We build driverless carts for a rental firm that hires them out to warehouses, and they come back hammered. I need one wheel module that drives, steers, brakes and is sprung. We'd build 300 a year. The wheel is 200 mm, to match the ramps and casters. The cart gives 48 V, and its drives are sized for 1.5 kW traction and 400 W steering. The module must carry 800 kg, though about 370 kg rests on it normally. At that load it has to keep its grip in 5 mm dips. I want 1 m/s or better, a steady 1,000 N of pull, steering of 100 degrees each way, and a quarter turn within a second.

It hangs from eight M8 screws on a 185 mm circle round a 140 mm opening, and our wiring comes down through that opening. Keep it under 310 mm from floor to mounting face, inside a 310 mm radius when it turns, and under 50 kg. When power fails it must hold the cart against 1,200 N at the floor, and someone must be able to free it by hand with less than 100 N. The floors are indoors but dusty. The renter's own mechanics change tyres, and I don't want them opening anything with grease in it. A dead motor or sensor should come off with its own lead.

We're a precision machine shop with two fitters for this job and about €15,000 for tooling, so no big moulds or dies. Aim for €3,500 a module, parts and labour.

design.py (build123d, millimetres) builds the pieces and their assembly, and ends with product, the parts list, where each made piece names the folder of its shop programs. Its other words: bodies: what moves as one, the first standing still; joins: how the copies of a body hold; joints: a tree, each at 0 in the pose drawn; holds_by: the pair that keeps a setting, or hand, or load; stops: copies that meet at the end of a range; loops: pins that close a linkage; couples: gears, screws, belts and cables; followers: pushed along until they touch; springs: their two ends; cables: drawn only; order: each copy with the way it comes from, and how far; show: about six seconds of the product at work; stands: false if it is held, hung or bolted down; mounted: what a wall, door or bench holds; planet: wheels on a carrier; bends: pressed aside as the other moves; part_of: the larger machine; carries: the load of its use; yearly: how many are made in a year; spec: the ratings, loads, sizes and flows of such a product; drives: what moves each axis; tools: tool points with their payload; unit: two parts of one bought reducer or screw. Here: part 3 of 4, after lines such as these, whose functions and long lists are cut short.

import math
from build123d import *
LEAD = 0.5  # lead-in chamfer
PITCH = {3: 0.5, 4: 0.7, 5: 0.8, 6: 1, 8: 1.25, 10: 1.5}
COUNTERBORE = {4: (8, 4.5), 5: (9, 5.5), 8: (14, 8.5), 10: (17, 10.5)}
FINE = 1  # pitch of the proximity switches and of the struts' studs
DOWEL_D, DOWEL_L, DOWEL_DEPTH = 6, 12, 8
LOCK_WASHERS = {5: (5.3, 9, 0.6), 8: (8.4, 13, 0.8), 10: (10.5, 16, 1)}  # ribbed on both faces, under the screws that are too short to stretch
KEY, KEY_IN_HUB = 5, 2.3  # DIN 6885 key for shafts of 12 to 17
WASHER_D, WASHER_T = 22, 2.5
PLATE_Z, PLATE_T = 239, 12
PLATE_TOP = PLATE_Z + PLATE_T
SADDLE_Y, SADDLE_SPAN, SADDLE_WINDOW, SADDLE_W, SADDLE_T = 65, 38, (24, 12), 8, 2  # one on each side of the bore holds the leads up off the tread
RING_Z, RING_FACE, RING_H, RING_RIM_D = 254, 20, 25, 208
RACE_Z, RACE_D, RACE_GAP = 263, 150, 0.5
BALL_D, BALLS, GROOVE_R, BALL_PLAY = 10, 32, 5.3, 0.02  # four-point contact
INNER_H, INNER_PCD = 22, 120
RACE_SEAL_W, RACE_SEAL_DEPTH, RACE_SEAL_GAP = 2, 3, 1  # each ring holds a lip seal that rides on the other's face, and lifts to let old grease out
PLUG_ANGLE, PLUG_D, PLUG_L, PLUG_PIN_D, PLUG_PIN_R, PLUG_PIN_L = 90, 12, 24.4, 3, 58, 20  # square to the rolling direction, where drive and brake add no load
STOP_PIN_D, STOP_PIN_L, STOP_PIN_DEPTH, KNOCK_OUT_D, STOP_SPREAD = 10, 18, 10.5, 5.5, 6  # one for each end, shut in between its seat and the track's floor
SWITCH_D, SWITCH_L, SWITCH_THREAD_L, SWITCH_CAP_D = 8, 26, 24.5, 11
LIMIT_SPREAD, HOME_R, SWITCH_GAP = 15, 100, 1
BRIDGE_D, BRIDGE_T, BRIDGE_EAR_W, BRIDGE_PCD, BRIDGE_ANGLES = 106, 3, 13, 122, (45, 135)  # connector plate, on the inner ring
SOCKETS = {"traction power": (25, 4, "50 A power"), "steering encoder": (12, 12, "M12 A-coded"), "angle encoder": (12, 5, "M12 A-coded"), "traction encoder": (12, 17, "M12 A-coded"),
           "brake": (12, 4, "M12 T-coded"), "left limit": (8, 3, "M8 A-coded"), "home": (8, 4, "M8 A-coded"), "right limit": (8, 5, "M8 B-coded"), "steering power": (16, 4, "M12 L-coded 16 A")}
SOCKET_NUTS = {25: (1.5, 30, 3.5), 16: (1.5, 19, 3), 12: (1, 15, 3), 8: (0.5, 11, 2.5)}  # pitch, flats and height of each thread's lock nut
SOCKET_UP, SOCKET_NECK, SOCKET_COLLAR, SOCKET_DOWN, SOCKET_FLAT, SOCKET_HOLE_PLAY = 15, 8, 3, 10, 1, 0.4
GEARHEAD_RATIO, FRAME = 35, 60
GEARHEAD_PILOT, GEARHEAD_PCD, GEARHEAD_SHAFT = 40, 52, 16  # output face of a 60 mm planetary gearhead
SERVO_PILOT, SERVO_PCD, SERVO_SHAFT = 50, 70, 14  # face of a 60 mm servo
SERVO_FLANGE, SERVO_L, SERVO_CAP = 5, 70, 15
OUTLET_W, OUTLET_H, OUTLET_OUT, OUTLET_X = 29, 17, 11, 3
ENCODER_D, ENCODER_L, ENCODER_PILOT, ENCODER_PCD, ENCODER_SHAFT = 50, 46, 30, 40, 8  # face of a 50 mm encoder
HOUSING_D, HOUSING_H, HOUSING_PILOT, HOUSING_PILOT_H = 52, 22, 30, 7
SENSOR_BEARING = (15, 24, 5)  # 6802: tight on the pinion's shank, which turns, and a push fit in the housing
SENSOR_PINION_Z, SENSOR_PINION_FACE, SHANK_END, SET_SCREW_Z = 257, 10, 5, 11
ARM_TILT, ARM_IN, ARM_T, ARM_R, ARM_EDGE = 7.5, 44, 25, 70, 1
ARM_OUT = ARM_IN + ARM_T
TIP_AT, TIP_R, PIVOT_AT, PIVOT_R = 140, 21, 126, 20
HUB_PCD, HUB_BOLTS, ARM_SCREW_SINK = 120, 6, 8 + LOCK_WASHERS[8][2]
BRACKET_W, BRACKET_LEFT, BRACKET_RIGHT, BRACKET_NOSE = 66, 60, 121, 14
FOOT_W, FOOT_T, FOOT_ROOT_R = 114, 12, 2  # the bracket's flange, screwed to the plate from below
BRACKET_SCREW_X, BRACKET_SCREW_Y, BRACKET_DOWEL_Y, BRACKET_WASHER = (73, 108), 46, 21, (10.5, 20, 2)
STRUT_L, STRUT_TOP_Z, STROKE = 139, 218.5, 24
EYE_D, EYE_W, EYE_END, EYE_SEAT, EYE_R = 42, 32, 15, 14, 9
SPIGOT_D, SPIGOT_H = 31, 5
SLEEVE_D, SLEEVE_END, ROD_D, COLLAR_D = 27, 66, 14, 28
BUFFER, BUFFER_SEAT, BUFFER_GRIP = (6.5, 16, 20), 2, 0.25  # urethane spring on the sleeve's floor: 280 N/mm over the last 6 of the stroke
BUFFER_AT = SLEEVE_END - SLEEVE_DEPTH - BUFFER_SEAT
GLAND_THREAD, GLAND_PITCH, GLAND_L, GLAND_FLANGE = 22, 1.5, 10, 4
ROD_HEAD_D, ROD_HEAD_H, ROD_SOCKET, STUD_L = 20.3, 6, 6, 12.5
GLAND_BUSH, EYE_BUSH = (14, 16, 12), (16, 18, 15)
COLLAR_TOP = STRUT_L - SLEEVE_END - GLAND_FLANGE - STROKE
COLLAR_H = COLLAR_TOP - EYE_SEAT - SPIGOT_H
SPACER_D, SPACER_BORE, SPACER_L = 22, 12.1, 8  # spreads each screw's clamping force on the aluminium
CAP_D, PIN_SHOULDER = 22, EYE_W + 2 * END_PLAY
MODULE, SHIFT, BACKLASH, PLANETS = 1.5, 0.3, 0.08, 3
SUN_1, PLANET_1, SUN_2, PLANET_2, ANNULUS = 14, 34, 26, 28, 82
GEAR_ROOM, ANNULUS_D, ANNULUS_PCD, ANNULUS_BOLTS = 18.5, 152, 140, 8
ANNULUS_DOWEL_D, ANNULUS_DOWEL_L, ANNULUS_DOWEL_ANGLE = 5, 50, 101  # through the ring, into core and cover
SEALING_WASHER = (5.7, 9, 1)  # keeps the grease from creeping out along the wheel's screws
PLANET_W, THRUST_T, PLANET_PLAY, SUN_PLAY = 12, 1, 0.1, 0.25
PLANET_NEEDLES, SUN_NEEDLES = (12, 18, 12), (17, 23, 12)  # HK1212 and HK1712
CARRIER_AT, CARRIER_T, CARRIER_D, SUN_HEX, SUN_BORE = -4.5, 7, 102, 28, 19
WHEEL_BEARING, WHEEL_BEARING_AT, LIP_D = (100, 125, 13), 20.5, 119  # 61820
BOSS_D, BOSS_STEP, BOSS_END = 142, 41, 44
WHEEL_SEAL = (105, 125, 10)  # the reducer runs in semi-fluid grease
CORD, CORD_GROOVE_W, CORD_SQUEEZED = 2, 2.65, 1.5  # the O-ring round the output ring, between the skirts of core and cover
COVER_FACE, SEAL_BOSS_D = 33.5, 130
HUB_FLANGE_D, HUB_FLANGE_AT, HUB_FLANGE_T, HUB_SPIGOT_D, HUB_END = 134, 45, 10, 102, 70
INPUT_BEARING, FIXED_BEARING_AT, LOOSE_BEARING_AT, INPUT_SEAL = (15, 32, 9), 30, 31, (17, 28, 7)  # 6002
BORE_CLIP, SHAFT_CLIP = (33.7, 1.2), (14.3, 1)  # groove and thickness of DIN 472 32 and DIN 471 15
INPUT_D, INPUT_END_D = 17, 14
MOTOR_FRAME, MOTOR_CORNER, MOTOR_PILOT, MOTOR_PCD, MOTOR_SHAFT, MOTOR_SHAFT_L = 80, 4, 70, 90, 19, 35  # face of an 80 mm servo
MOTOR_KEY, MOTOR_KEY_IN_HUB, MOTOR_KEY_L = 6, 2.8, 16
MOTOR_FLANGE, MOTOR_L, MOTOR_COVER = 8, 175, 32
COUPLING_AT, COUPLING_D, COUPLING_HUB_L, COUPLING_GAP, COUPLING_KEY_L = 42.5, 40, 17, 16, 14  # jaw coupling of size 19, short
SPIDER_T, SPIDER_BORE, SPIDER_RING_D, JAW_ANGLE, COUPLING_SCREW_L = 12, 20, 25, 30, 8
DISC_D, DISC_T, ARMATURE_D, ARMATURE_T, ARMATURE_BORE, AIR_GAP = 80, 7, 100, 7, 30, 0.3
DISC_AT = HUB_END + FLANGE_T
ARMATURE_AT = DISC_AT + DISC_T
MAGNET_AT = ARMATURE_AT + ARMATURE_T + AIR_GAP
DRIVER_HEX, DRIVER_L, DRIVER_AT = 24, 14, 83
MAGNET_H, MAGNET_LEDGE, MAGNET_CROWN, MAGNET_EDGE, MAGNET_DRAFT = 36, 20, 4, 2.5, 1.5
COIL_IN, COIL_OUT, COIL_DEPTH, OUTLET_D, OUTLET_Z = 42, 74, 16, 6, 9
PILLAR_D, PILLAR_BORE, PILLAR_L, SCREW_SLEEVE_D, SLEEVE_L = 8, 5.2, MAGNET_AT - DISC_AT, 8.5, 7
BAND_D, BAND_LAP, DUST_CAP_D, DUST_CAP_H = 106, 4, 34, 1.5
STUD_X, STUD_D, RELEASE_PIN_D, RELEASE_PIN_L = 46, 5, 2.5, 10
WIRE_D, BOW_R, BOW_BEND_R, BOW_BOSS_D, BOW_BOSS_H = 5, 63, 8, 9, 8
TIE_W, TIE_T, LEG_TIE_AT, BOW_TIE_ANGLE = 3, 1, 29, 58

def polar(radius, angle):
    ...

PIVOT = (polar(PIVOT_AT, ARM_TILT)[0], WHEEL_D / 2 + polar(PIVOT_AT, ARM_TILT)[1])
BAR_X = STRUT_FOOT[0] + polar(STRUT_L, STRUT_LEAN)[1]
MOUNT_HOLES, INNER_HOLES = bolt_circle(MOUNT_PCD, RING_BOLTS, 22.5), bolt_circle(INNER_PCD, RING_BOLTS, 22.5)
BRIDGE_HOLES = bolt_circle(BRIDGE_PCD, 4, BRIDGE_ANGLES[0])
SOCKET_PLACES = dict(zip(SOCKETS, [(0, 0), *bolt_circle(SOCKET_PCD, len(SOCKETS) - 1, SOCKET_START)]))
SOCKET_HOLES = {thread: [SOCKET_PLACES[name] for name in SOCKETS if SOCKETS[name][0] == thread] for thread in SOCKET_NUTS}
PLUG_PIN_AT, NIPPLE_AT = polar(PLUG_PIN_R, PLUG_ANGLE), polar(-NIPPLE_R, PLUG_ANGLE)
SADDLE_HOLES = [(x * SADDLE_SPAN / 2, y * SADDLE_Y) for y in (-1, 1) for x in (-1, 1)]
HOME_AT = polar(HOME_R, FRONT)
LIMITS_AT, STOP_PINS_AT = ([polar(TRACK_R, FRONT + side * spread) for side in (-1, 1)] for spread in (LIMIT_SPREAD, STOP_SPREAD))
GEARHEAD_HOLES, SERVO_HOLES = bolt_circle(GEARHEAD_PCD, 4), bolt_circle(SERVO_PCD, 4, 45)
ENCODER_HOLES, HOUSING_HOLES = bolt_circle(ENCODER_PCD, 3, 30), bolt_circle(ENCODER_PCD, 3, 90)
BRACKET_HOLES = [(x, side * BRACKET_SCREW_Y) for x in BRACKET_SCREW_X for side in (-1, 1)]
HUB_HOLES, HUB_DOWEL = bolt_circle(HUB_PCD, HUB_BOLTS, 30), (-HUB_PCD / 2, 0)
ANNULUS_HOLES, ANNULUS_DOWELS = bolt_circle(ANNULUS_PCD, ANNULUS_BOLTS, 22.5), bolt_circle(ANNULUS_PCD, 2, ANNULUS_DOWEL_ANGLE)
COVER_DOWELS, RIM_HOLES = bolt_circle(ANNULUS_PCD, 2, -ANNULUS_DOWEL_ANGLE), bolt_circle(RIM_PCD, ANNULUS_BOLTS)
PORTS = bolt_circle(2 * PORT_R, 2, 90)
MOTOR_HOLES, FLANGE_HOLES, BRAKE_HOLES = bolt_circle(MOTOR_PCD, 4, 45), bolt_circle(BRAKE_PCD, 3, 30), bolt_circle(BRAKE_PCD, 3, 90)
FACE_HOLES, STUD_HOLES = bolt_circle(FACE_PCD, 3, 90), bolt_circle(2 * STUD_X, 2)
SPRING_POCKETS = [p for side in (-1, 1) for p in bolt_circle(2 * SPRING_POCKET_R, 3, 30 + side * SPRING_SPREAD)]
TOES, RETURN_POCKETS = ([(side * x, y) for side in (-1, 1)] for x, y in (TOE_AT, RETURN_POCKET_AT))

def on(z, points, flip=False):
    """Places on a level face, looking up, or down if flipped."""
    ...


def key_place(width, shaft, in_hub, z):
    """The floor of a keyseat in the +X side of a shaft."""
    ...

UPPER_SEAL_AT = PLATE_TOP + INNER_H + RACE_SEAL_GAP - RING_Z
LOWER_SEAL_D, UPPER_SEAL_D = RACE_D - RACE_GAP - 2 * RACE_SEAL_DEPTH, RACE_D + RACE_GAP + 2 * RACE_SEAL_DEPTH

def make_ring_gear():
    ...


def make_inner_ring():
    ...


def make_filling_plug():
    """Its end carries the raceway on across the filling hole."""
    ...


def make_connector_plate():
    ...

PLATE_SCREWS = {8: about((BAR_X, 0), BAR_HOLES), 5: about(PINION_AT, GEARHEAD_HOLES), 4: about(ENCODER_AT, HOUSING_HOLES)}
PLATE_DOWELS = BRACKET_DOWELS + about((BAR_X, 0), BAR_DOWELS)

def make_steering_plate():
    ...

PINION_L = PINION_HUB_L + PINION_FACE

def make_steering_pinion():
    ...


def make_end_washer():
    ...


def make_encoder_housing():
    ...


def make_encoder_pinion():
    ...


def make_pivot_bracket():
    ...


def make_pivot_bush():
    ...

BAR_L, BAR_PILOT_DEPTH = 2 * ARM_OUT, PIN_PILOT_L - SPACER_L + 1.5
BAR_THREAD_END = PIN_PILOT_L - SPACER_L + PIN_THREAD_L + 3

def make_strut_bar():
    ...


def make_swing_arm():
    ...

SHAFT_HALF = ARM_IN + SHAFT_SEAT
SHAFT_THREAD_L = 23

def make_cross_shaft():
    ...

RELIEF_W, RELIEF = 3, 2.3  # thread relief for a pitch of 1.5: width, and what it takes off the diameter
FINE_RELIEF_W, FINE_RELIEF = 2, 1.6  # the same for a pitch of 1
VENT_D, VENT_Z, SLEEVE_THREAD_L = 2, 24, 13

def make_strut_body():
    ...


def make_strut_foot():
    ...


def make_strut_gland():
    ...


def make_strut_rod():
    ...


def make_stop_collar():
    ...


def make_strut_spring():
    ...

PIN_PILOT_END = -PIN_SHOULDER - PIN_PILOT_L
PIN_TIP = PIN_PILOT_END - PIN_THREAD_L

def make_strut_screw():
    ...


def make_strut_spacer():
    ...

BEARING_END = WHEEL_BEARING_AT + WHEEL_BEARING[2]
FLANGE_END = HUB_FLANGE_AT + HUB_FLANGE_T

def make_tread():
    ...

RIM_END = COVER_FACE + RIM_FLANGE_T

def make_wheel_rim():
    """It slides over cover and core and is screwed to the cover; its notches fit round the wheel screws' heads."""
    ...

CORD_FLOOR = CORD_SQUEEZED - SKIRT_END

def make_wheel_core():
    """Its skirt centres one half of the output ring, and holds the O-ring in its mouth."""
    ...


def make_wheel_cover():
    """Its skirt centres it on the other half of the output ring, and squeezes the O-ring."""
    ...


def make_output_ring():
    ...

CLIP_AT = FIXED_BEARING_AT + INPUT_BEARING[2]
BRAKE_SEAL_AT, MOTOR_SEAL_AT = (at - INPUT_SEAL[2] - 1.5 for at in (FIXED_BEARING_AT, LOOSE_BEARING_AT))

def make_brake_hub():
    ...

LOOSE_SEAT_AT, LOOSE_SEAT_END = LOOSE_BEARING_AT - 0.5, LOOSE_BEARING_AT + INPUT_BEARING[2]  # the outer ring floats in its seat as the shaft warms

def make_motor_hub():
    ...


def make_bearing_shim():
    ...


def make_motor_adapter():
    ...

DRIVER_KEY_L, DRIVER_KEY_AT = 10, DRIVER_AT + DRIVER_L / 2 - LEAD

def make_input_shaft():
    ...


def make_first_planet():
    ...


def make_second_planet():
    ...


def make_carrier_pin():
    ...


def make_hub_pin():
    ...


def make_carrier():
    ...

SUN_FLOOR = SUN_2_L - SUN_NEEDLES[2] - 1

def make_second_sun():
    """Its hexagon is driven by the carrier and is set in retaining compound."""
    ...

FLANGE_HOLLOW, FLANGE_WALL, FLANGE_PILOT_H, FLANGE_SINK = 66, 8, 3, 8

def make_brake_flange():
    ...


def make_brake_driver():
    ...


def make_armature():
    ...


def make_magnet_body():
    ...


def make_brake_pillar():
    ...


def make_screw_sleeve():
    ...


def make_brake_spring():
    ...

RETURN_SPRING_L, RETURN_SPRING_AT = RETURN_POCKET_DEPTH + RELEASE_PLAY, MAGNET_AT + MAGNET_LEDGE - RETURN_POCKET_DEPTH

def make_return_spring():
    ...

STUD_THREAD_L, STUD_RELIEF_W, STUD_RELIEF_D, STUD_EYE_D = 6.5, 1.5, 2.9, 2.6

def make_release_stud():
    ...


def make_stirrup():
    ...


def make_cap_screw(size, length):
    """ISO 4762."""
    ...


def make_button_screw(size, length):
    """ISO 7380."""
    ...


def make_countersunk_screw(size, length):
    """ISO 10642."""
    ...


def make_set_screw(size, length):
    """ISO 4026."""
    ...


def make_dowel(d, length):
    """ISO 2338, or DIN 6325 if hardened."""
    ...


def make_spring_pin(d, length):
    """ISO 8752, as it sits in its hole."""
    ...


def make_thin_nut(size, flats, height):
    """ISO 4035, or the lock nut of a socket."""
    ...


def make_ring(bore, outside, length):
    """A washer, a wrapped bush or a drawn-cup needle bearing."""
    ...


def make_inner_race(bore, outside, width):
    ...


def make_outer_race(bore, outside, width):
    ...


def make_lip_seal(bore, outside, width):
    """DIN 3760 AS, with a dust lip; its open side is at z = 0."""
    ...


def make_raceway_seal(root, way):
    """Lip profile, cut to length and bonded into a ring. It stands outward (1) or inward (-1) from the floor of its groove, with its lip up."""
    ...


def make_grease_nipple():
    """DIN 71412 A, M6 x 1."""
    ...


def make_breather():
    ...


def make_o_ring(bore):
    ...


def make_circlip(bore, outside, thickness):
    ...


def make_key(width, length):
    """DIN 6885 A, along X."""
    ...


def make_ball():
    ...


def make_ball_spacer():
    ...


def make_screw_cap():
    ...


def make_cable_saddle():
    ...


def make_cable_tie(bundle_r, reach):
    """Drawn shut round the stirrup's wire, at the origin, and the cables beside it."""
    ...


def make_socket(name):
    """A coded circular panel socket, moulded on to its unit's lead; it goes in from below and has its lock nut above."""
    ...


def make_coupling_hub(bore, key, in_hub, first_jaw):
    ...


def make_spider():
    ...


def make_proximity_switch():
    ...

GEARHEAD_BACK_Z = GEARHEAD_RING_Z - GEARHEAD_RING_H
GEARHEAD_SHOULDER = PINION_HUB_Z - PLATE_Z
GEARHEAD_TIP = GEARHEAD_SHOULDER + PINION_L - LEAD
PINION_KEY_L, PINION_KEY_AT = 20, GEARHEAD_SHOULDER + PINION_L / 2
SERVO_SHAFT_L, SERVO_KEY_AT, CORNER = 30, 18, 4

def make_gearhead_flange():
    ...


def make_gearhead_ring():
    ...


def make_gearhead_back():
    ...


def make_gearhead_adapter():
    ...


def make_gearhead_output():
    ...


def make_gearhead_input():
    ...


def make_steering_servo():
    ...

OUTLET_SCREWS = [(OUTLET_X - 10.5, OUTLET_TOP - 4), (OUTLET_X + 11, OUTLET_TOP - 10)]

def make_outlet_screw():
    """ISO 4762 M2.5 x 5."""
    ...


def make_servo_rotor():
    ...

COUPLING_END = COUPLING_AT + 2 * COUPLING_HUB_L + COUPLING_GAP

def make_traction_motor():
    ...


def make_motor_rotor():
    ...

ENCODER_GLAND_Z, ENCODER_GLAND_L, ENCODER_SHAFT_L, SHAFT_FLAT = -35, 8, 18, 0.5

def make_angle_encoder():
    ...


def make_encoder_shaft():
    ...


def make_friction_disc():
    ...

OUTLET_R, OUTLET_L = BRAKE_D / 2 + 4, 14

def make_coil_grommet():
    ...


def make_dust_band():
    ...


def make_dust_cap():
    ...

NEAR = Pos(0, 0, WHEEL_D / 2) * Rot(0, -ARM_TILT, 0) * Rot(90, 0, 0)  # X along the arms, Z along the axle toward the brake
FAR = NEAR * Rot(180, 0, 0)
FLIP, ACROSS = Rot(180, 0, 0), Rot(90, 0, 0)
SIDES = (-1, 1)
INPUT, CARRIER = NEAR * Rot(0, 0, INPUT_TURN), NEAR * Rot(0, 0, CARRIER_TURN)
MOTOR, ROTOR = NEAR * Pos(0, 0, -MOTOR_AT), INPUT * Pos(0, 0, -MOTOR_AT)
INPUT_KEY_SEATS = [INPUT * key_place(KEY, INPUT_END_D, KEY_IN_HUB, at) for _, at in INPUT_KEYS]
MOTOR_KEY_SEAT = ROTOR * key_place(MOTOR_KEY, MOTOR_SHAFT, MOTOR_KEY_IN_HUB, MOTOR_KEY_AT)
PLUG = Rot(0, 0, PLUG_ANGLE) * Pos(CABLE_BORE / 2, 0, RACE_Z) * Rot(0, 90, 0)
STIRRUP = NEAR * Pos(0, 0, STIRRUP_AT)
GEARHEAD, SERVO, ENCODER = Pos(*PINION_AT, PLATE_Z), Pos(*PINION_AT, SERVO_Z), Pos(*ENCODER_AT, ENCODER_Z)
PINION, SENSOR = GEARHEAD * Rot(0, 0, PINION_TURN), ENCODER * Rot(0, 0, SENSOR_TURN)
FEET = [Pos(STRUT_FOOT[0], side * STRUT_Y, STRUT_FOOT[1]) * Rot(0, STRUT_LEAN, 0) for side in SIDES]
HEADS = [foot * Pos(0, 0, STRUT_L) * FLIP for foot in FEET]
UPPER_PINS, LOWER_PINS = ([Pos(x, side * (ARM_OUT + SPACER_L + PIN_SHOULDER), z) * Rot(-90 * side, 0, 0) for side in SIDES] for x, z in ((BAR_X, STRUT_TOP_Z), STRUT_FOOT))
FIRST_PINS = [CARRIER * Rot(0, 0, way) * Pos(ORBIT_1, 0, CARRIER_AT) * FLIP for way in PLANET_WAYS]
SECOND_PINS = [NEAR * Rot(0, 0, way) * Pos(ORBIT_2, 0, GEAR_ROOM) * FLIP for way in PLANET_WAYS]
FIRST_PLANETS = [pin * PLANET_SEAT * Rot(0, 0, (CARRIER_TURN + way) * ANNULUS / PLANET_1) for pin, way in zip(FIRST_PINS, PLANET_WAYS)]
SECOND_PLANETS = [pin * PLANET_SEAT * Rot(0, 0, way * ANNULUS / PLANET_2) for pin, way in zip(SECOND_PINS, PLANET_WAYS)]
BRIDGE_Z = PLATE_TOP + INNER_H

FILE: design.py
BRIDGE_TOP = BRIDGE_Z + BRIDGE_T
SOCKET_SEATS = {name: Pos(*at, BRIDGE_Z) for name, at in SOCKET_PLACES.items()}
RACE_STEP = 180 / BALLS
FRAME_SCREW_SEATS = on(PLATE_TOP - COUNTERBORE[8][1], PLATE_SCREWS[8])
ARM_SCREW_SEATS = [frame * place for frame in (NEAR, FAR) for place in on(ARM_OUT - ARM_SCREW_SINK, HUB_HOLES)]
PIVOT_SCREW_SEATS = [frame * Pos(PIVOT_AT, 0, ARM_OUT - COUNTERBORE[10][1]) for frame in (NEAR, FAR)]
END_SCREW_SEATS = [PINION * Pos(0, 0, GEARHEAD_SHOULDER + PINION_L + WASHER_T), INPUT * Pos(0, 0, DRIVER_AT + DRIVER_L + WASHER_T)]
ON_WASHER = {size: Pos(0, 0, thickness) for size, (_, _, thickness) in LOCK_WASHERS.items()}
SWITCH_FACES = [(*LIMITS_AT[0], RING_Z - SWITCH_GAP), (*HOME_AT, PLATE_TOP), (*LIMITS_AT[1], RING_Z - SWITCH_GAP)]
LEG_TIE = STIRRUP * Pos(-STUD_X, LEG_TIE_AT, 0) * Rot(90, 0, 180)
BOW_TIE = STIRRUP * Rot(0, 0, BOW_TIE_ANGLE) * Pos(BOW_R, 0, 0) * Rot(90, 0, 55)
LEG_BUNDLE, BOW_BUNDLE = (2.8, 5.3), (7.3, 8.5)


if __name__ == "__main__":
    ball, ball_spacer, dowel = make_ball(), make_ball_spacer(), make_dowel(DOWEL_D, DOWEL_L)
    m8x30, m8x20, m8x16, m10x25 = make_cap_screw(8, 30), make_cap_screw(8, 20), make_cap_screw(8, 16), make_cap_screw(10, 25)
    m5x60, m5x50, m5x20, m5x16, m5x10, m6x45 = (make_cap_screw(*size) for size in ((5, 60), (5, 50), (5, 20), (5, 16), (5, 10), (6, 45)))
    m4x25, m4x16, sunk_4x8, button_4x5, button_5x12 = make_cap_screw(4, 25), make_cap_screw(4, 16), make_countersunk_screw(4, 8), make_button_screw(4, 5), make_button_screw(5, 12)
    arm, cross_shaft, pivot_bush, end_washer = make_swing_arm(), make_cross_shaft(), make_pivot_bush(), make_end_washer()
    first_planet, second_planet, carrier_pin, hub_pin = make_first_planet(), make_second_planet(), make_carrier_pin(), make_hub_pin()
    needles, planet_washer, sun_washer = make_ring(*PLANET_NEEDLES), make_ring(12.05, 26, THRUST_T), make_ring(17.05, 30, THRUST_T)
    eye_bush, strut_screw, screw_cap, switch, thin_nut = make_ring(*EYE_BUSH), make_strut_screw(), make_screw_cap(), make_proximity_switch(), make_thin_nut(SWITCH_D, 13, 4)
    lock_washers = {size: make_ring(*sizes) for size, sizes in LOCK_WASHERS.items()}
    socket_nuts = {size: make_thin_nut(size, flats, height) for size, (_, flats, height) in SOCKET_NUTS.items()}
    assembly = Compound(children=[
        Pos(0, 0, RING_Z) * make_ring_gear(),  # Ring gear-1
        Location((*HOME_AT, RING_Z), (180, 0, 0)) * button_4x5,  # Striker-1
        Pos(0, 0, RING_Z + UPPER_SEAL_AT + RACE_SEAL_W) * FLIP * make_raceway_seal(UPPER_SEAL_D, -1),  # Upper raceway seal-1
        Pos(0, 0, BRIDGE_Z) * make_connector_plate(),  # Connector plate-1
        *[place * sunk_4x8 for place in on(BRIDGE_TOP, BRIDGE_HOLES)],  # Connector plate screw
        SOCKET_SEATS["traction power"] * make_socket("traction power"),  # Traction power socket-1
        SOCKET_SEATS["steering power"] * make_socket("steering power"),  # Steering power socket-1
        SOCKET_SEATS["brake"] * make_socket("brake"),  # Brake socket-1
        SOCKET_SEATS["traction encoder"] * make_socket("traction encoder"),  # Traction encoder socket-1
        SOCKET_SEATS["steering encoder"] * make_socket("steering encoder"),  # Steering encoder socket-1
        SOCKET_SEATS["angle encoder"] * make_socket("angle encoder"),  # Angle encoder socket-1
        SOCKET_SEATS["left limit"] * make_socket("left limit"),  # Left limit socket-1
        SOCKET_SEATS["home"] * make_socket("home"),  # Home socket-1
        SOCKET_SEATS["right limit"] * make_socket("right limit"),  # Right limit socket-1
        *[place * socket_nuts[25] for place in on(BRIDGE_TOP, SOCKET_HOLES[25])],  # Traction power socket nut
        *[place * socket_nuts[16] for place in on(BRIDGE_TOP, SOCKET_HOLES[16])],  # Steering power socket nut
        *[place * socket_nuts[12] for place in on(BRIDGE_TOP, SOCKET_HOLES[12])],  # Signal socket nut
        *[place * socket_nuts[8] for place in on(BRIDGE_TOP, SOCKET_HOLES[8])],  # Switch socket nut
        *[Pos(0, side * SADDLE_Y, PLATE_Z) * FLIP * make_cable_saddle() for side in SIDES],  # Cable saddle
        *[place * make_button_screw(4, 10) for place in on(PLATE_Z - SADDLE_T, SADDLE_HOLES, True)],  # Saddle screw
        Pos(0, 0, PLATE_TOP) * make_inner_ring(),  # Inner ring-1
        *[Pos(*polar(RACE_D / 2, PLUG_ANGLE + 2 * k * RACE_STEP), RACE_Z) * ball for k in range(BALLS)],  # Ball
        *[Rot(0, 0, PLUG_ANGLE + (2 * k + 1) * RACE_STEP) * Pos(polar(RACE_D / 2, RACE_STEP)[0], 0, RACE_Z) * ACROSS * ball_spacer for k in range(BALLS)],  # Ball spacer
        Pos(0, 0, PLATE_TOP) * make_raceway_seal(LOWER_SEAL_D, 1),  # Raceway seal-1
        PLUG * make_filling_plug(),  # Filling plug-1
        Pos(*PLUG_PIN_AT, BRIDGE_Z - PLUG_PIN_L) * make_spring_pin(PLUG_PIN_D, PLUG_PIN_L),  # Plug pin-1
        Pos(*NIPPLE_AT, BRIDGE_Z) * make_grease_nipple(),  # Grease nipple-1
        *[place * m8x30 for place in on(PLATE_TOP + INNER_H - COUNTERBORE[8][1], INNER_HOLES)],  # Ring screw
        Pos(0, 0, PLATE_Z) * make_steering_plate(),  # Steering plate-1
        *[place * make_dowel(STOP_PIN_D, STOP_PIN_L) for place in on(PLATE_TOP - STOP_PIN_DEPTH, STOP_PINS_AT)],  # Stop pin
        *[Pos(face) * switch for face in SWITCH_FACES],  # Proximity switch
        *[Pos(x, y, PLATE_Z) * FLIP * thin_nut for x, y, _ in SWITCH_FACES],  # Switch nut
        *[place * dowel for place in on(PLATE_Z - DOWEL_L / 2, PLATE_DOWELS)],  # Frame dowel
        *[seat * lock_washers[8] for seat in FRAME_SCREW_SEATS],  # Frame lock washer
        *[seat * ON_WASHER[8] * m8x20 for seat in FRAME_SCREW_SEATS],  # Frame screw
        Pos(PIVOT[0], 0, PIVOT[1]) * ACROSS * make_pivot_bracket(),  # Pivot bracket-1
        *[place * make_ring(*BRACKET_WASHER) for place in on(PLATE_Z - FOOT_T, BRACKET_HOLES, True)],  # Bracket washer
        *[place * m10x25 for place in on(PLATE_Z - FOOT_T - BRACKET_WASHER[2], BRACKET_HOLES, True)],  # Bracket screw
        *[frame * Pos(PIVOT_AT, 0, BRACKET_W / 2) * pivot_bush for frame in (NEAR, FAR)],  # Pivot bush
        Pos(BAR_X, 0, PLATE_Z) * make_strut_bar(),  # Strut bar-1
        GEARHEAD * make_gearhead_flange(),  # Gearhead flange-1

        GEARHEAD * Pos(0, 0, GEARHEAD_BACK_Z) * make_gearhead_ring(),  # Gearhead ring-1
        GEARHEAD * Pos(0, 0, GEARHEAD_BACK_Z) * make_gearhead_back(),  # Gearhead back-1
        SERVO * make_gearhead_adapter(),  # Gearhead adapter-1
        PINION * make_gearhead_output(),  # Gearhead output-1
        GEARHEAD * make_gearhead_input(),  # Gearhead input-1
        *[place * m5x16 for place in on(PLATE_TOP - COUNTERBORE[5][1], PLATE_SCREWS[5])],  # Gearhead screw
        SERVO * make_steering_servo(),  # Steering servo-1
        SERVO * make_servo_rotor(),  # Servo rotor-1
        SERVO * key_place(KEY, SERVO_SHAFT, KEY_IN_HUB, SERVO_KEY_AT) * make_key(KEY, PINION_KEY_L),  # Servo key-1
        *[SERVO * place * m5x16 for place in on(-SERVO_FLANGE, SERVO_HOLES, True)],  # Servo screw
        *[SERVO * Pos(x, 1.5 - FRAME / 2 - OUTLET_OUT, z) * ACROSS * make_outlet_screw() for x, z in OUTLET_SCREWS],  # Outlet screw
        PINION * key_place(KEY, GEARHEAD_SHAFT, KEY_IN_HUB, PINION_KEY_AT) * make_key(KEY, PINION_KEY_L),  # Pinion key-1
        PINION * Pos(0, 0, GEARHEAD_SHOULDER) * make_steering_pinion(),  # Steering pinion-1
        PINION * Pos(0, 0, GEARHEAD_SHOULDER + PINION_L) * end_washer,  # End washer-1
        END_SCREW_SEATS[0] * lock_washers[5],  # End lock washer-1
        END_SCREW_SEATS[0] * ON_WASHER[5] * button_5x12,  # End screw-1
        ENCODER * make_encoder_housing(),  # Encoder housing-1
        *[place * m4x16 for place in on(PLATE_TOP - COUNTERBORE[4][1], PLATE_SCREWS[4])],  # Housing screw
        ENCODER * make_angle_encoder(),  # Angle encoder-1
        SENSOR * make_encoder_shaft(),  # Encoder shaft-1
        *[ENCODER * place * m4x25 for place in on(HOUSING_H - COUNTERBORE[4][1], ENCODER_HOLES)],  # Encoder screw
        ENCODER * Pos(0, 0, HOUSING_H + HOUSING_PILOT_H - SENSOR_BEARING[2]) * make_outer_race(*SENSOR_BEARING),  # Encoder bearing outer-1
        ENCODER * Pos(0, 0, HOUSING_H + HOUSING_PILOT_H - SENSOR_BEARING[2]) * make_inner_race(*SENSOR_BEARING),  # Encoder bearing inner-1
        SENSOR * make_encoder_pinion(),  # Encoder pinion-1
        SENSOR * Pos(ENCODER_SHAFT / 2 - SHAFT_FLAT + 4, 0, SET_SCREW_Z) * Rot(0, 90, 0) * make_set_screw(4, 4),  # Set screw-1
        *[frame * Pos(0, 0, ARM_IN) * arm for frame in (NEAR, FAR)],  # Swing arm
        *[NEAR * Pos(x, 0, 0) * cross_shaft for x in (PIVOT_AT, -TIP_AT)],  # Cross shaft
        *[seat * lock_washers[10] for seat in PIVOT_SCREW_SEATS],  # Pivot lock washer
        *[seat * ON_WASHER[10] * m10x25 for seat in PIVOT_SCREW_SEATS],  # Pivot screw
        *[seat * lock_washers[8] for seat in ARM_SCREW_SEATS],  # Arm lock washer
        *[seat * ON_WASHER[8] * m8x16 for seat in ARM_SCREW_SEATS],  # Arm screw
        *[frame * Pos(*HUB_DOWEL, FLANGE_END - DOWEL_L / 2) * dowel for frame in (NEAR, FAR)],  # Hub dowel
        *[head * make_strut_body() for head in HEADS],  # Strut body
        *[head * Pos(0, 0, BUFFER_AT) * make_ring(*BUFFER) for head in HEADS],  # Strut buffer
        *[head * Pos(0, 0, SLEEVE_END) * FLIP * make_strut_gland() for head in HEADS],  # Strut gland
        *[head * Pos(0, 0, SLEEVE_END + GLAND_FLANGE - GLAND_BUSH[2] - LEAD) * make_ring(*GLAND_BUSH) for head in HEADS],  # Gland bush
        *[foot * Pos(0, 0, COLLAR_TOP) * make_strut_rod() for foot in FEET],  # Strut rod
        *[foot * Pos(0, 0, COLLAR_TOP - COLLAR_H) * make_stop_collar() for foot in FEET],  # Stop collar
        *[foot * make_strut_foot() for foot in FEET],  # Strut foot
        *[foot * Pos(0, 0, -EYE_END) * FLIP * button_4x5 for foot in FEET],  # Grease plug
        *[foot * Pos(0, 0, EYE_SEAT) * make_strut_spring() for foot in FEET],  # Strut spring
        *[end * Pos(0, side * EYE_W / 2, 0) * Rot(90 * side, 0, 0) * eye_bush for end in HEADS + FEET for side in SIDES],  # Eye bush
        *[pin * strut_screw for pin in UPPER_PINS + LOWER_PINS],  # Strut screw
        *[pin * Pos(0, 0, -PIN_SHOULDER - SPACER_L) * make_strut_spacer() for pin in UPPER_PINS + LOWER_PINS],  # Strut spacer
        *[pin * screw_cap for pin in UPPER_PINS + LOWER_PINS],  # Screw cap
        FAR * make_tread(),  # Tread-1
        FAR * make_wheel_rim(),  # Wheel rim-1
        *[FAR * place * m5x10 for place in on(RIM_END, RIM_HOLES)],  # Rim screw
        NEAR * make_wheel_core(),  # Wheel core-1
        FAR * make_wheel_cover(),  # Wheel cover-1
        NEAR * Pos(0, 0, CORD_FLOOR - CORD_SQUEEZED / 2) * make_o_ring(ANNULUS_D),  # Cover seal-1
        *[FAR * place * make_ring(*SEALING_WASHER) for place in on(COVER_FACE, ANNULUS_HOLES) + on(HUB_END, PORTS)],  # Sealing washer
        *[FAR * place * m5x60 for place in on(COVER_FACE + SEALING_WASHER[2], ANNULUS_HOLES)],  # Wheel screw
        NEAR * make_output_ring(),  # Output ring-1
        *[NEAR * place * make_dowel(ANNULUS_DOWEL_D, ANNULUS_DOWEL_L) for place in on(-ANNULUS_DOWEL_L / 2, ANNULUS_DOWELS)],  # Ring dowel
        *[frame * Pos(0, 0, WHEEL_BEARING_AT) * make_outer_race(*WHEEL_BEARING) for frame in (NEAR, FAR)],  # Wheel bearing outer
        *[frame * Pos(0, 0, WHEEL_BEARING_AT) * make_inner_race(*WHEEL_BEARING) for frame in (NEAR, FAR)],  # Wheel bearing inner
        *[frame * Pos(0, 0, BOSS_END - WHEEL_SEAL[2]) * make_lip_seal(*WHEEL_SEAL) for frame in (NEAR, FAR)],  # Wheel seal
        NEAR * make_brake_hub(),  # Brake hub-1
        FAR * make_motor_hub(),  # Motor hub-1
        FAR * Pos(0, 0, BEARING_END) * make_bearing_shim(),  # Bearing shim-1
        FAR * Pos(*PORTS[0], HUB_END + SEALING_WASHER[2]) * make_button_screw(5, 8),  # Level plug-1
        FAR * Pos(*PORTS[1], HUB_END + SEALING_WASHER[2]) * make_breather(),  # Breather-1
        *[pin * hub_pin for pin in SECOND_PINS],  # Hub pin
        *[pin * carrier_pin for pin in FIRST_PINS],  # Carrier pin
        *[pin * planet_washer for pin in FIRST_PINS + SECOND_PINS],  # Planet washer
        *[place * first_planet for place in FIRST_PLANETS],  # First planet
        *[place * second_planet for place in SECOND_PLANETS],  # Second planet
        *[place * needles for place in FIRST_PLANETS + SECOND_PLANETS],  # Planet needle bearing
        CARRIER * Pos(0, 0, CARRIER_AT) * make_carrier(),  # Carrier-1
        CARRIER * Pos(0, 0, CARRIER_AT) * make_second_sun(),  # Second sun-1
        CARRIER * Pos(0, 0, CARRIER_AT + SUN_FLOOR) * make_ring(*SUN_NEEDLES),  # Sun needle bearing-1
        *[NEAR * Pos(0, 0, z) * sun_washer for z in (CARRIER_AT - THRUST_T, GEAR_ROOM - THRUST_T)],  # Sun washer
        INPUT * make_input_shaft(),  # Input shaft-1
        NEAR * Pos(0, 0, FIXED_BEARING_AT) * make_outer_race(*INPUT_BEARING),  # Fixed bearing outer-1
        NEAR * Pos(0, 0, FIXED_BEARING_AT) * make_inner_race(*INPUT_BEARING),  # Fixed bearing inner-1
        NEAR * Pos(0, 0, CLIP_AT) * make_circlip(28, BORE_CLIP[0], BORE_CLIP[1]),  # Bore circlip-1
        *[place * make_circlip(SHAFT_CLIP[0], 18.5, SHAFT_CLIP[1]) for place in (NEAR * Pos(0, 0, CLIP_AT), FAR * Pos(0, 0, LOOSE_SEAT_END))],  # Shaft circlip
        NEAR * Pos(0, 0, BRAKE_SEAL_AT) * make_lip_seal(*INPUT_SEAL),  # Brake side seal-1
        FAR * Pos(0, 0, LOOSE_BEARING_AT) * make_outer_race(*INPUT_BEARING),  # Loose bearing outer-1
        FAR * Pos(0, 0, LOOSE_BEARING_AT) * make_inner_race(*INPUT_BEARING),  # Loose bearing inner-1
        FAR * Pos(0, 0, MOTOR_SEAL_AT) * make_lip_seal(*INPUT_SEAL),  # Motor side seal-1
        INPUT_KEY_SEATS[1] * make_key(KEY, COUPLING_KEY_L),  # Coupling key-1
        INPUT * FLIP * Pos(0, 0, COUPLING_AT) * make_coupling_hub(INPUT_END_D, KEY, KEY_IN_HUB, 0),  # Input coupling hub-1
        INPUT * FLIP * Pos(0, 0, (COUPLING_AT + COUPLING_END) / 2) * make_spider(),  # Coupling spider-1
        INPUT * Pos(0, 0, -COUPLING_END) * make_coupling_hub(MOTOR_SHAFT, MOTOR_KEY, MOTOR_KEY_IN_HUB, 60),  # Motor coupling hub-1
        *[seat * Pos(0, 0, key + COUPLING_SCREW_L) * make_set_screw(5, COUPLING_SCREW_L) for seat, key in ((INPUT_KEY_SEATS[1], KEY), (MOTOR_KEY_SEAT, MOTOR_KEY))],  # Coupling screw
        FAR * Pos(0, 0, HUB_END) * make_motor_adapter(),  # Motor adapter-1
        MOTOR * make_traction_motor(),  # Traction motor-1
        ROTOR * make_motor_rotor(),  # Motor rotor-1
        MOTOR_KEY_SEAT * make_key(MOTOR_KEY, MOTOR_KEY_L),  # Motor key-1
        *[MOTOR * place * m6x45 for place in on(-MOTOR_FLANGE, MOTOR_HOLES, True)],  # Motor screw
        NEAR * Pos(0, 0, HUB_END) * make_brake_flange(),  # Brake flange-1
        *[NEAR * place * m5x20 for place in on(DISC_AT - FLANGE_SINK, FLANGE_HOLES)],  # Flange screw
        INPUT_KEY_SEATS[0] * make_key(KEY, DRIVER_KEY_L),  # Driver key-1
        INPUT * Pos(0, 0, DRIVER_AT) * make_brake_driver(),  # Brake driver-1
        INPUT * Pos(0, 0, DRIVER_AT + DRIVER_L) * end_washer,  # End washer-2
        END_SCREW_SEATS[1] * lock_washers[5],  # End lock washer-2
        END_SCREW_SEATS[1] * ON_WASHER[5] * button_5x12,  # End screw-2
        INPUT * Pos(0, 0, DISC_AT) * make_friction_disc(),  # Friction disc-1
        NEAR * Pos(0, 0, ARMATURE_AT) * make_armature(),  # Armature-1
        *[NEAR * place * make_brake_pillar() for place in on(DISC_AT, BRAKE_HOLES)],  # Brake pillar
        *[NEAR * place * make_brake_spring() for place in on(MAGNET_AT - AIR_GAP, SPRING_POCKETS)],  # Brake spring
        NEAR * Pos(0, 0, MAGNET_AT) * make_magnet_body(),  # Magnet body-1
        NEAR * Pos(0, 0, MAGNET_AT + LEAD) * make_ring(COIL_IN + 0.2, COIL_OUT - 0.2, COIL_DEPTH - LEAD),  # Brake coil-1
        NEAR * Pos(0, -OUTLET_R, MAGNET_AT + OUTLET_Z) * Rot(-90, 0, 0) * make_coil_grommet(),  # Coil grommet-1
        *[NEAR * place * make_screw_sleeve() for place in on(MAGNET_AT + MAGNET_LEDGE, BRAKE_HOLES)],  # Screw sleeve
        *[NEAR * place * m5x50 for place in on(MAGNET_AT + MAGNET_LEDGE + SLEEVE_L, BRAKE_HOLES)],  # Brake screw
        NEAR * Pos(0, 0, DISC_AT - BAND_LAP) * make_dust_band(),  # Dust band-1
        NEAR * Pos(0, 0, MAGNET_AT + MAGNET_H) * make_dust_cap(),  # Dust cap-1
        *[NEAR * place * make_release_stud() for place in on(ARMATURE_AT + ARMATURE_T, STUD_HOLES)],  # Release stud
        *[NEAR * place * make_return_spring() for place in on(RETURN_SPRING_AT, RETURN_POCKETS)],  # Return spring
        STIRRUP * make_stirrup(),  # Stirrup-1
        *[STIRRUP * Pos(x - RELEASE_PIN_L / 2, 0, 0) * Rot(0, 90, 0) * make_spring_pin(RELEASE_PIN_D, RELEASE_PIN_L) for x, _ in STUD_HOLES],  # Release pin
        LEG_TIE * make_cable_tie(*LEG_BUNDLE),  # Brake cable tie-1
        BOW_TIE * make_cable_tie(*BOW_BUNDLE),  # Servo cable tie-1
    ])


# ---------------------------------------------------------------- the product
def each(name, last=1, first=1):
    return [f"{name}-{k}" for k in range(first, last + 1)]


def one(*names):
    return [f"{name}-1" for name in names]


def spot(place, x=0, y=0, z=0):
    return [round(v, 3) for v in (place * Pos(x, y, z)).position]


def way(place, x, y, z):
    return [round(b - a, 5) for a, b in zip(place.position, (place * Pos(x, y, z)).position)]


def made(name, material, finish, **more):
    return {name: {"folder": name.lower().replace(" ", "_"), "material": material, "finish": finish, **more}}


def bought(names, kind, **more):
    return {name: {"bought": kind, **more} for name in names.split(", ")}


def thread(male, d, pitch, start, end, at=(0, 0)):
    return {"male": male, "d": d, "pitch": pitch, "from": [*at, start], "to": [*at, end]}


def socket(name):
    size, poles, kind = SOCKETS[name]
    pitch = SOCKET_NUTS[size][0]
    return bought(f"{name.capitalize()} socket", f"{kind} panel socket, {poles} poles, rear mount M{size} x {pitch} with flat", finish="nickel", grams=SOCKET_GRAMS[size],
                  threads=[thread(True, size, pitch, 0, SOCKET_NECK)])


def socket_nut(name, size):
    pitch, _, height = SOCKET_NUTS[size]
    return bought(f"{name} socket nut", f"lock nut M{size} x {pitch}", finish="nickel", material="brass C360", threads=[thread(False, size, pitch, 0, height)])


def lock_washer(names, size):
    return bought(names, f"ribbed lock washer for M{size}, " + " x ".join(f"{v:g}" for v in LOCK_WASHERS[size]), finish=BLACK, material="spring steel")


def coupling_hub(name, bore, in_hub):
    return bought(name, f"jaw coupling hub, size 19, bore {bore} with keyway, 20 N m", finish="steel", grams=170,
                  threads=[{"male": False, "d": 5, "pitch": PITCH[5], "from": [bore / 2 + in_hub, 0, COUPLING_HUB_L / 2], "to": [COUPLING_D / 2, 0, COUPLING_HUB_L / 2]}])


def put(names, side=None, travel=40, **more):
    step = {"put": [names] if isinstance(names, str) else names, **more}
    return {**step, "from": side, "travel": travel} if side else step


def group(name, *steps):
    return {"group": name, "steps": list(steps)}


def cable(d, finish, socket, *points):
    """From the back of a socket through points given as (body, place) or (body, place, direction)."""
    start = [*SOCKET_PLACES[socket], BRIDGE_Z - SOCKET_DOWN]
    places = [start, *[list(p[1]) for p in points]]
    through = [["frame", start, BELOW]]
    for k, (body, place, *heading) in enumerate(points, 1):
        heading = heading[0] if heading else ((Vector(places[k + 1]) - Vector(place)).normalized() + (Vector(place) - Vector(places[k - 1])).normalized()).normalized()
        through.append([body, list(place), [round(v, 3) for v in heading]])
    return {"d": d, "finish": finish, "through": through}


def hung(*places):
    return [("frame", place) for place in places]


def far_saddle(lane):
    return "frame", (lane * (SADDLE_WINDOW[0] / 2 - 3.5), SADDLE_Y, PLATE_Z - SADDLE_WINDOW[1] / 2), MOTOR_SIDE


SWITCH_LOOPS = {"left limit": [(-25, -34, 236), (-21, -45, 227), (-18, -74, 212)], "home": [(-12, -39, 242), (-10, -67, 236), (-17, -105, 232), (-16, -128, 219), (0, -119, 207)],
                "right limit": [(18, -46, 237), (12, -62, 219), (19, -80, 215)]}
ABOVE, BELOW, BRAKE_SIDE, MOTOR_SIDE = [0, 0, 1], [0, 0, -1], [0, -1, 0], [0, 1, 0]
OUTWARD = (BRAKE_SIDE, MOTOR_SIDE)
STRUT_UP, STRUT_DOWN = way(FEET[0], 0, 0, 1), way(FEET[0], 0, 0, -1)
STRUTS = list(enumerate(("near", "far"), 1))
# The 42CrMo4 bar and tube come quenched and tempered to about 30 HRC.
STEEL, ALLOY, CASE, MILD, FREE, ALUMINIUM = "steel C45", "alloy steel 42CrMo4", "case-hardening steel 16MnCr5", "mild steel S235", "free-cutting steel 11SMnPb30", "aluminium 6061-T6"
STRUCTURAL, BLACK = "structural steel S355", "blackened steel"
# The steering pinion is overhung, so the gearhead is the kind whose output runs on taper rollers
GEARHEAD_UNIT = "planetary gearbox 60 mm, two stages, 35:1, 44 N m (70 peak), reinforced output for 3 kN radial at 22 mm from its face"
SERVO_UNIT = "servo motor 60 mm 48 V 400 W 3000 rpm with 2500 line encoder"
MOTOR_UNIT = "servo motor 80 mm 48 V 1500 W 3000 rpm with 2500 line encoder"
ENCODER_UNIT = "absolute multi-turn encoder 50 mm 24 V CANopen"
RUBBER = {"finish": "black rubber", "material": "rubber NBR"}
BRONZE = {"finish": "bronze", "material": "phosphor bronze", "grams": 6}
SOCKET_GRAMS, NUT_NAMES = {25: 60, 16: 25, 12: 15, 8: 7}, {25: "Traction power", 16: "Steering power", 12: "Signal", 8: "Switch"}
SOCKET_COPIES = one(*[f"{name.capitalize()} socket" for name in SOCKETS])
SOCKET_NUT_COPIES = [copy for size, name in NUT_NAMES.items() for copy in each(f"{name} socket nut", len(SOCKET_HOLES[size]))]
AXLE = spot(NEAR)
FIRST_PLANET_RATIO = (1 + ANNULUS / SUN_2) * ANNULUS / PLANET_1  # turns on its pin for one turn of the wheel


def race_steps():
    """Balls and spacers go in at the filling hole, the furthest first, and are pushed round to either side."""
    places = [(2 * k * RACE_STEP, f"Ball-{k + 1}") for k in range(BALLS)] + [((2 * k + 1) * RACE_STEP, f"Ball spacer-{k + 1}") for k in range(BALLS)]
    places = sorted(((angle - 360 * (angle > 180), name) for angle, name in places), key=lambda p: -abs(p[0]))
    inward = way(PLUG, 0, 0, -1)
    steps = [put(name, inward, 40, turn={"at": [0, 0, RACE_Z], "axis": ABOVE, "angle": -angle}) for angle, name in places[:-1]]
    return steps + [put("Ball-1", inward, 40, aside={"Ball spacer-1": way(PLUG, 0, 1.4, -0.2), f"Ball spacer-{BALLS}": way(PLUG, 0, -1.4, -0.2)}), put("Filling plug-1", inward, 30)]


def planet_steps(planets, pins, first):
    steps = []
    for k in range(1, PLANETS + 1):
        steps += [group(f"{planets} {k}", put(f"{planets}-{k}"), put(f"Planet needle bearing-{first + k}", MOTOR_SIDE, 20)),
                  put(f"Planet washer-{first + k}", MOTOR_SIDE, 70), put(f"@{planets} {k}", MOTOR_SIDE, 70), put(f"{pins}-{k}", MOTOR_SIDE, 80)]
    return steps


def strut_steps(k, side):
    """The foot is screwed on while a press holds the spring short."""
    out = OUTWARD[k - 1]
    return [group(f"{side} gland", put(f"Strut gland-{k}"), put(f"Gland bush-{k}", STRUT_UP, 20)),
            group(f"{side} foot", put(f"Strut foot-{k}"), put(f"Eye bush-{2 * k + 3}", BRAKE_SIDE, 20), put(f"Eye bush-{2 * k + 4}", MOTOR_SIDE, 20), put(f"Grease plug-{k}", STRUT_DOWN, 10)),
            group(f"{side} rod", put(f"Strut rod-{k}"), put(f"@{side} gland", STRUT_DOWN, 60), put(f"Stop collar-{k}", STRUT_DOWN, 20)),
            group(f"{side} strut", put(f"Strut body-{k}"), put(f"Eye bush-{2 * k - 1}", MOTOR_SIDE, 20), put(f"Eye bush-{2 * k}", BRAKE_SIDE, 20), put(f"Strut buffer-{k}", STRUT_DOWN, 60),
                  put(f"@{side} rod", STRUT_DOWN, 30), put(f"Strut spring-{k}", STRUT_DOWN, 120), put(f"@{side} foot", STRUT_DOWN, 30)),
            put([f"Strut spacer-{k}", f"Strut spacer-{k + 2}"], out, 20), put(f"@{side} strut", out, 80), put([f"Strut screw-{k}", f"Strut screw-{k + 2}"], out, 90),
            put([f"Screw cap-{k}", f"Screw cap-{k + 2}"], out, 15)]


product = {
    "name": "AGV drive-and-steer wheel module, 200 mm, sprung",
    "yearly": 300,
    "part_of": "automated guided vehicle",
    "stands": False,
    "mounted": ["Ring gear-1"],
    "pieces": {
        **made("Ring gear", ALLOY, BLACK), **made("Inner ring", ALLOY, BLACK), **made("Filling plug", "bearing steel 100Cr6", "steel"), **made("Connector plate", MILD, "zinc steel"),
        **made("Steering plate", STRUCTURAL, "black paint"), **made("Steering pinion", ALLOY, BLACK), **made("End washer", FREE, BLACK),
        **made("Encoder housing", ALUMINIUM, "black anodised"), **made("Encoder pinion", STEEL, BLACK),
        **made("Pivot bracket", ALUMINIUM, "black anodised"), **made("Pivot bush", "phosphor bronze", "bronze"),
        **made("Strut bar", ALUMINIUM, "black anodised", threads=[{"male": False, "d": 10, "pitch": PITCH[10], "from": [0, side * (BAR_L / 2 - BAR_PILOT_DEPTH), STRUT_TOP_Z - PLATE_Z],
                                                                    "to": [0, side * (BAR_L / 2 - BAR_THREAD_END), STRUT_TOP_Z - PLATE_Z]} for side in SIDES]),
        **made("Swing arm", ALUMINIUM, "aluminium"), **made("Cross shaft", STEEL, "chrome", threads=[thread(False, 10, PITCH[10], side * SHAFT_HALF, side * (SHAFT_HALF - SHAFT_THREAD_L)) for side in SIDES]),
        **made("Strut body", STEEL, BLACK, threads=[thread(False, GLAND_THREAD, GLAND_PITCH, SLEEVE_END, SLEEVE_END - SLEEVE_THREAD_L)]),
        **made("Strut gland", STEEL, BLACK, threads=[thread(True, GLAND_THREAD, GLAND_PITCH, RELIEF_W, GLAND_L)]),
        **made("Strut rod", ALLOY, BLACK, threads=[thread(True, 10, FINE, -FINE_RELIEF_W, -STUD_L)]),
        **made("Stop collar", "stainless steel 303", "stainless steel", threads=[thread(False, 10, FINE, 0, COLLAR_H)]),
        **made("Strut foot", STEEL, BLACK, threads=[thread(True, 10, FINE, EYE_SEAT + SPIGOT_H + FINE_RELIEF_W, EYE_SEAT + SPIGOT_H + STUD_L)]),
        **made("Strut screw", ALLOY, BLACK, threads=[thread(True, 10, PITCH[10], PIN_PILOT_END - RELIEF_W, PIN_TIP)]),
        **made("Strut spring", "spring steel", "black paint"), **made("Strut spacer", ALLOY, BLACK),
        **made("Tread", "rubber", "black rubber"),
        **made("Wheel rim", STRUCTURAL, BLACK), **made("Bearing shim", "stainless spring steel 301", "stainless steel"), **made("Motor adapter", ALUMINIUM, "black anodised"),
        **made("Wheel core", STEEL, "steel"), **made("Wheel cover", STEEL, "steel"), **made("Output ring", ALLOY, "steel"),
        **made("Brake hub", STEEL, "steel"), **made("Motor hub", STEEL, "steel"), **made("Input shaft", CASE, "steel"), **made("First planet", CASE, "steel"),
        **made("Second planet", CASE, "steel"), **made("Carrier pin", CASE, "steel"), **made("Hub pin", CASE, "steel"), **made("Carrier", ALLOY, "steel"), **made("Second sun", CASE, "steel"),
        **made("Brake flange", STEEL, BLACK), **made("Brake driver", STEEL, BLACK),
        **made("Armature", MILD, BLACK, threads=[thread(False, 4, PITCH[4], 0, ARMATURE_T, at) for at in STUD_HOLES]), **made("Magnet body", "ductile iron", "black paint"),
        **made("Brake pillar", FREE, BLACK), **made("Screw sleeve", FREE, BLACK), **made("Brake spring", "spring steel", "steel"),
        **made("Release stud", FREE, "zinc steel", threads=[thread(True, 4, PITCH[4], -STUD_RELIEF_W, -STUD_THREAD_L)]),
        **made("Stirrup", ALLOY, "nickel"), **made("Return spring", "spring steel", "steel"),
        **bought("Gearhead flange", GEARHEAD_UNIT, finish="black paint", grams=190, threads=[thread(False, 5, PITCH[5], 0, -12, at) for at in GEARHEAD_HOLES]),
        **bought("Gearhead ring", GEARHEAD_UNIT, finish="stainless steel", grams=190), **bought("Gearhead back", GEARHEAD_UNIT, finish="black paint", grams=150),
        **bought("Gearhead adapter", GEARHEAD_UNIT, finish="black paint", grams=85, threads=[thread(False, 5, PITCH[5], 0, 14, at) for at in SERVO_HOLES]),
        **bought("Gearhead output", GEARHEAD_UNIT, finish="steel", grams=300, threads=[thread(False, 5, PITCH[5], GEARHEAD_TIP, GEARHEAD_TIP - 12.5)]),
        **bought("Gearhead input", GEARHEAD_UNIT, finish="steel", grams=135),

        **bought("Steering servo", SERVO_UNIT, finish="black paint", grams=850,
                 threads=[{"male": False, "d": 2.5, "pitch": 0.45, "from": [x, 1.5 - FRAME / 2 - OUTLET_OUT, z], "to": [x, 8 - FRAME / 2 - OUTLET_OUT, z]} for x, z in OUTLET_SCREWS]),
        **bought("Servo rotor", SERVO_UNIT, finish="steel", grams=280),
        **bought("Traction motor", MOTOR_UNIT, finish="black paint", grams=3000), **bought("Motor rotor", MOTOR_UNIT, finish="steel", grams=1100),
        **bought("Angle encoder", ENCODER_UNIT, finish="aluminium", grams=230, threads=[thread(False, 4, PITCH[4], 0, -10, at) for at in ENCODER_HOLES]),
        **bought("Encoder shaft", ENCODER_UNIT, finish="steel", grams=20),
        **bought("Proximity switch", "inductive proximity switch M8 x 1, 24 V PNP, 1.5 mm range", finish="nickel", grams=10, threads=[thread(True, SWITCH_D, FINE, 0, -SWITCH_THREAD_L)]),
        **{piece: entry for name in SOCKETS for piece, entry in socket(name).items()}, **{piece: entry for size, name in NUT_NAMES.items() for piece, entry in socket_nut(name, size).items()},
        **bought("Cable saddle", "cable saddle for a bundle of 24 x 12", finish="black plastic", material="PA6"),
        **coupling_hub("Input coupling hub", INPUT_END_D, KEY_IN_HUB), **coupling_hub("Motor coupling hub", MOTOR_SHAFT, MOTOR_KEY_IN_HUB),
        **bought("Coupling spider", "polyurethane spider, size 19, 98 Shore A, bored to 20", finish="red rubber", material="TPU"),
        **bought("Strut buffer", "polyurethane rubber spring ISO 10069-1, 16 x 6.5 x 20, 90 Shore A", finish="black rubber", material="TPU"),
        **bought("Brake coil", "potted brake coil 24 V 25 W", finish="copper", material="copper", grams=270),
        **bought("Friction disc", "lined brake rotor 80 mm, 8 N m", finish="dark grey plastic", grams=70),
        **bought("Coil grommet", "angled cable grommet 6 mm", **RUBBER), **bought("Dust band", "brake seal ring 102 mm", **RUBBER), **bought("Dust cap", "blanking cap for a 28 mm hole", **RUBBER),
        **bought("Screw cap", "snap-on cover for a 20 mm screw head", finish="black plastic", material="HDPE"),
        **bought("Brake cable tie", "cable tie 3 mm", finish="white plastic", material="PA6", flexible=True),
        **bought("Servo cable tie", "cable tie 3 mm, long", finish="white plastic", material="PA6", flexible=True),
        **bought("Ball", "BALL 10"), **bought("Ball spacer", "slewing ring spacer for 10 mm balls", finish="white plastic", material="PA6"),
        **bought("Raceway seal", f"slewing ring lip seal, for a groove of {LOWER_SEAL_D:g}", **RUBBER), **bought("Upper raceway seal", f"slewing ring lip seal, for a groove of {UPPER_SEAL_D:g}", **RUBBER),
        **bought("Grease nipple", "grease nipple DIN 71412 A M6 x 1", finish="zinc steel", threads=[thread(True, 6, PITCH[6], 0, -5.5)]),
        **bought("Breather", "breather screw M5 with membrane", finish="nickel", grams=3, threads=[thread(True, 5, PITCH[5], 0, -6)]), **bought("Cover seal", f"ORING {ANNULUS_D}x{CORD}"),
        **bought("Wheel bearing outer", "ball bearing 61820, 100 x 125 x 13", finish="steel", grams=200), **bought("Wheel bearing inner", "ball bearing 61820, 100 x 125 x 13", finish="steel", grams=110),
        **bought("Fixed bearing outer, Fixed bearing inner, Loose bearing outer, Loose bearing inner", "BEARING 6002"),  # sealed, 2RS
        **bought("Encoder bearing outer, Encoder bearing inner", "BEARING 6802"),  # sealed, 2RS
        **bought("Planet needle bearing", "needle roller bearing HK1212", finish="steel", grams=9), **bought("Sun needle bearing", "needle roller bearing HK1712", finish="steel", grams=12),
        **bought("Planet washer", "thrust washer AS1226", finish="steel", grams=3), **bought("Sun washer", "thrust washer AS1730", finish="steel", grams=4),
        **bought("Eye bush", "wrapped bronze bush with grease pockets 16 x 18 x 15", **BRONZE), **bought("Gland bush", "wrapped bronze bush with grease pockets 14 x 16 x 12", **BRONZE),
        **bought("Sealing washer", "bonded sealing washer 5.7 x 9 x 1", finish="zinc steel", grams=0.3),
        **bought("Wheel seal", "lip seal with dust lip 105 x 125 x 10", **RUBBER), **bought("Brake side seal, Motor side seal", "lip seal with dust lip 17 x 28 x 7", **RUBBER),
        **bought("Bore circlip", "circlip DIN 472 32 x 1.2", finish=BLACK, material="spring steel", flexible=True),
        **bought("Shaft circlip", "circlip DIN 471 15 x 1", finish=BLACK, material="spring steel", flexible=True),
        **bought("Pinion key, Servo key", "parallel key DIN 6885 5 x 5 x 20", finish="steel"), **bought("Driver key", "parallel key DIN 6885 5 x 5 x 10", finish="steel"),
        **bought("Motor key", "parallel key DIN 6885 6 x 6 x 16", finish="steel"), **bought("Coupling key", "parallel key DIN 6885 5 x 5 x 14", finish="steel"),
        **bought("Frame dowel, Hub dowel", "ISO2338 6x12"), **bought("Ring dowel", "ISO2338 5x50"), **bought("Plug pin", "spring pin ISO 8752 3 x 20", finish=BLACK, material="spring steel"),
        **bought("Stop pin", "hardened pin DIN 6325 10 x 18", finish="steel"), **bought("Release pin", "spring pin ISO 8752 2.5 x 10", finish="zinc steel", material="spring steel"),
        **bought("Switch nut", "ISO4035 M8x1", finish="nickel"), **bought("Set screw", "ISO4026 M4x4"), **bought("Coupling screw", "ISO4026 M5x8"), **bought("Bracket washer", "ISO7089 M10", finish=BLACK),
        **lock_washer("Frame lock washer, Arm lock washer", 8), **lock_washer("Pivot lock washer", 10), **lock_washer("End lock washer", 5),
        # The ring screws run right through the plate, and their tips show beneath it.
        **bought("Ring screw", "ISO4762 M8x30", finish=BLACK), **bought("Frame screw", "ISO4762 M8x20", finish=BLACK), **bought("Arm screw", "ISO4762 M8x16", finish=BLACK),
        **bought("Pivot screw, Bracket screw", "ISO4762 M10x25", finish=BLACK), **bought("Motor screw", "ISO4762 M6x45", finish=BLACK), **bought("Wheel screw", "ISO4762 M5x60", finish=BLACK),
        **bought("Rim screw", "ISO4762 M5x10", finish=BLACK), **bought("Level plug", "ISO7380 M5x8", finish=BLACK), **bought("Saddle screw", "ISO7380 M4x10", finish=BLACK),
        **bought("Brake screw", "ISO4762 M5x50", finish=BLACK), **bought("Flange screw", "ISO4762 M5x20", finish=BLACK), **bought("Gearhead screw, Servo screw", "ISO4762 M5x16", finish=BLACK),
        **bought("Encoder screw", "ISO4762 M4x25", finish=BLACK), **bought("Housing screw", "ISO4762 M4x16", finish=BLACK), **bought("Outlet screw", "ISO4762 M2.5x5", finish="zinc steel"),
        **bought("End screw", "ISO7380 M5x12", finish=BLACK), **bought("Connector plate screw", "ISO10642 M4x8"), **bought("Striker, Grease plug", "ISO7380 M4x5", finish=BLACK),
    },
    "bodies": {
        "base": one("Ring gear", "Striker", "Upper raceway seal"),
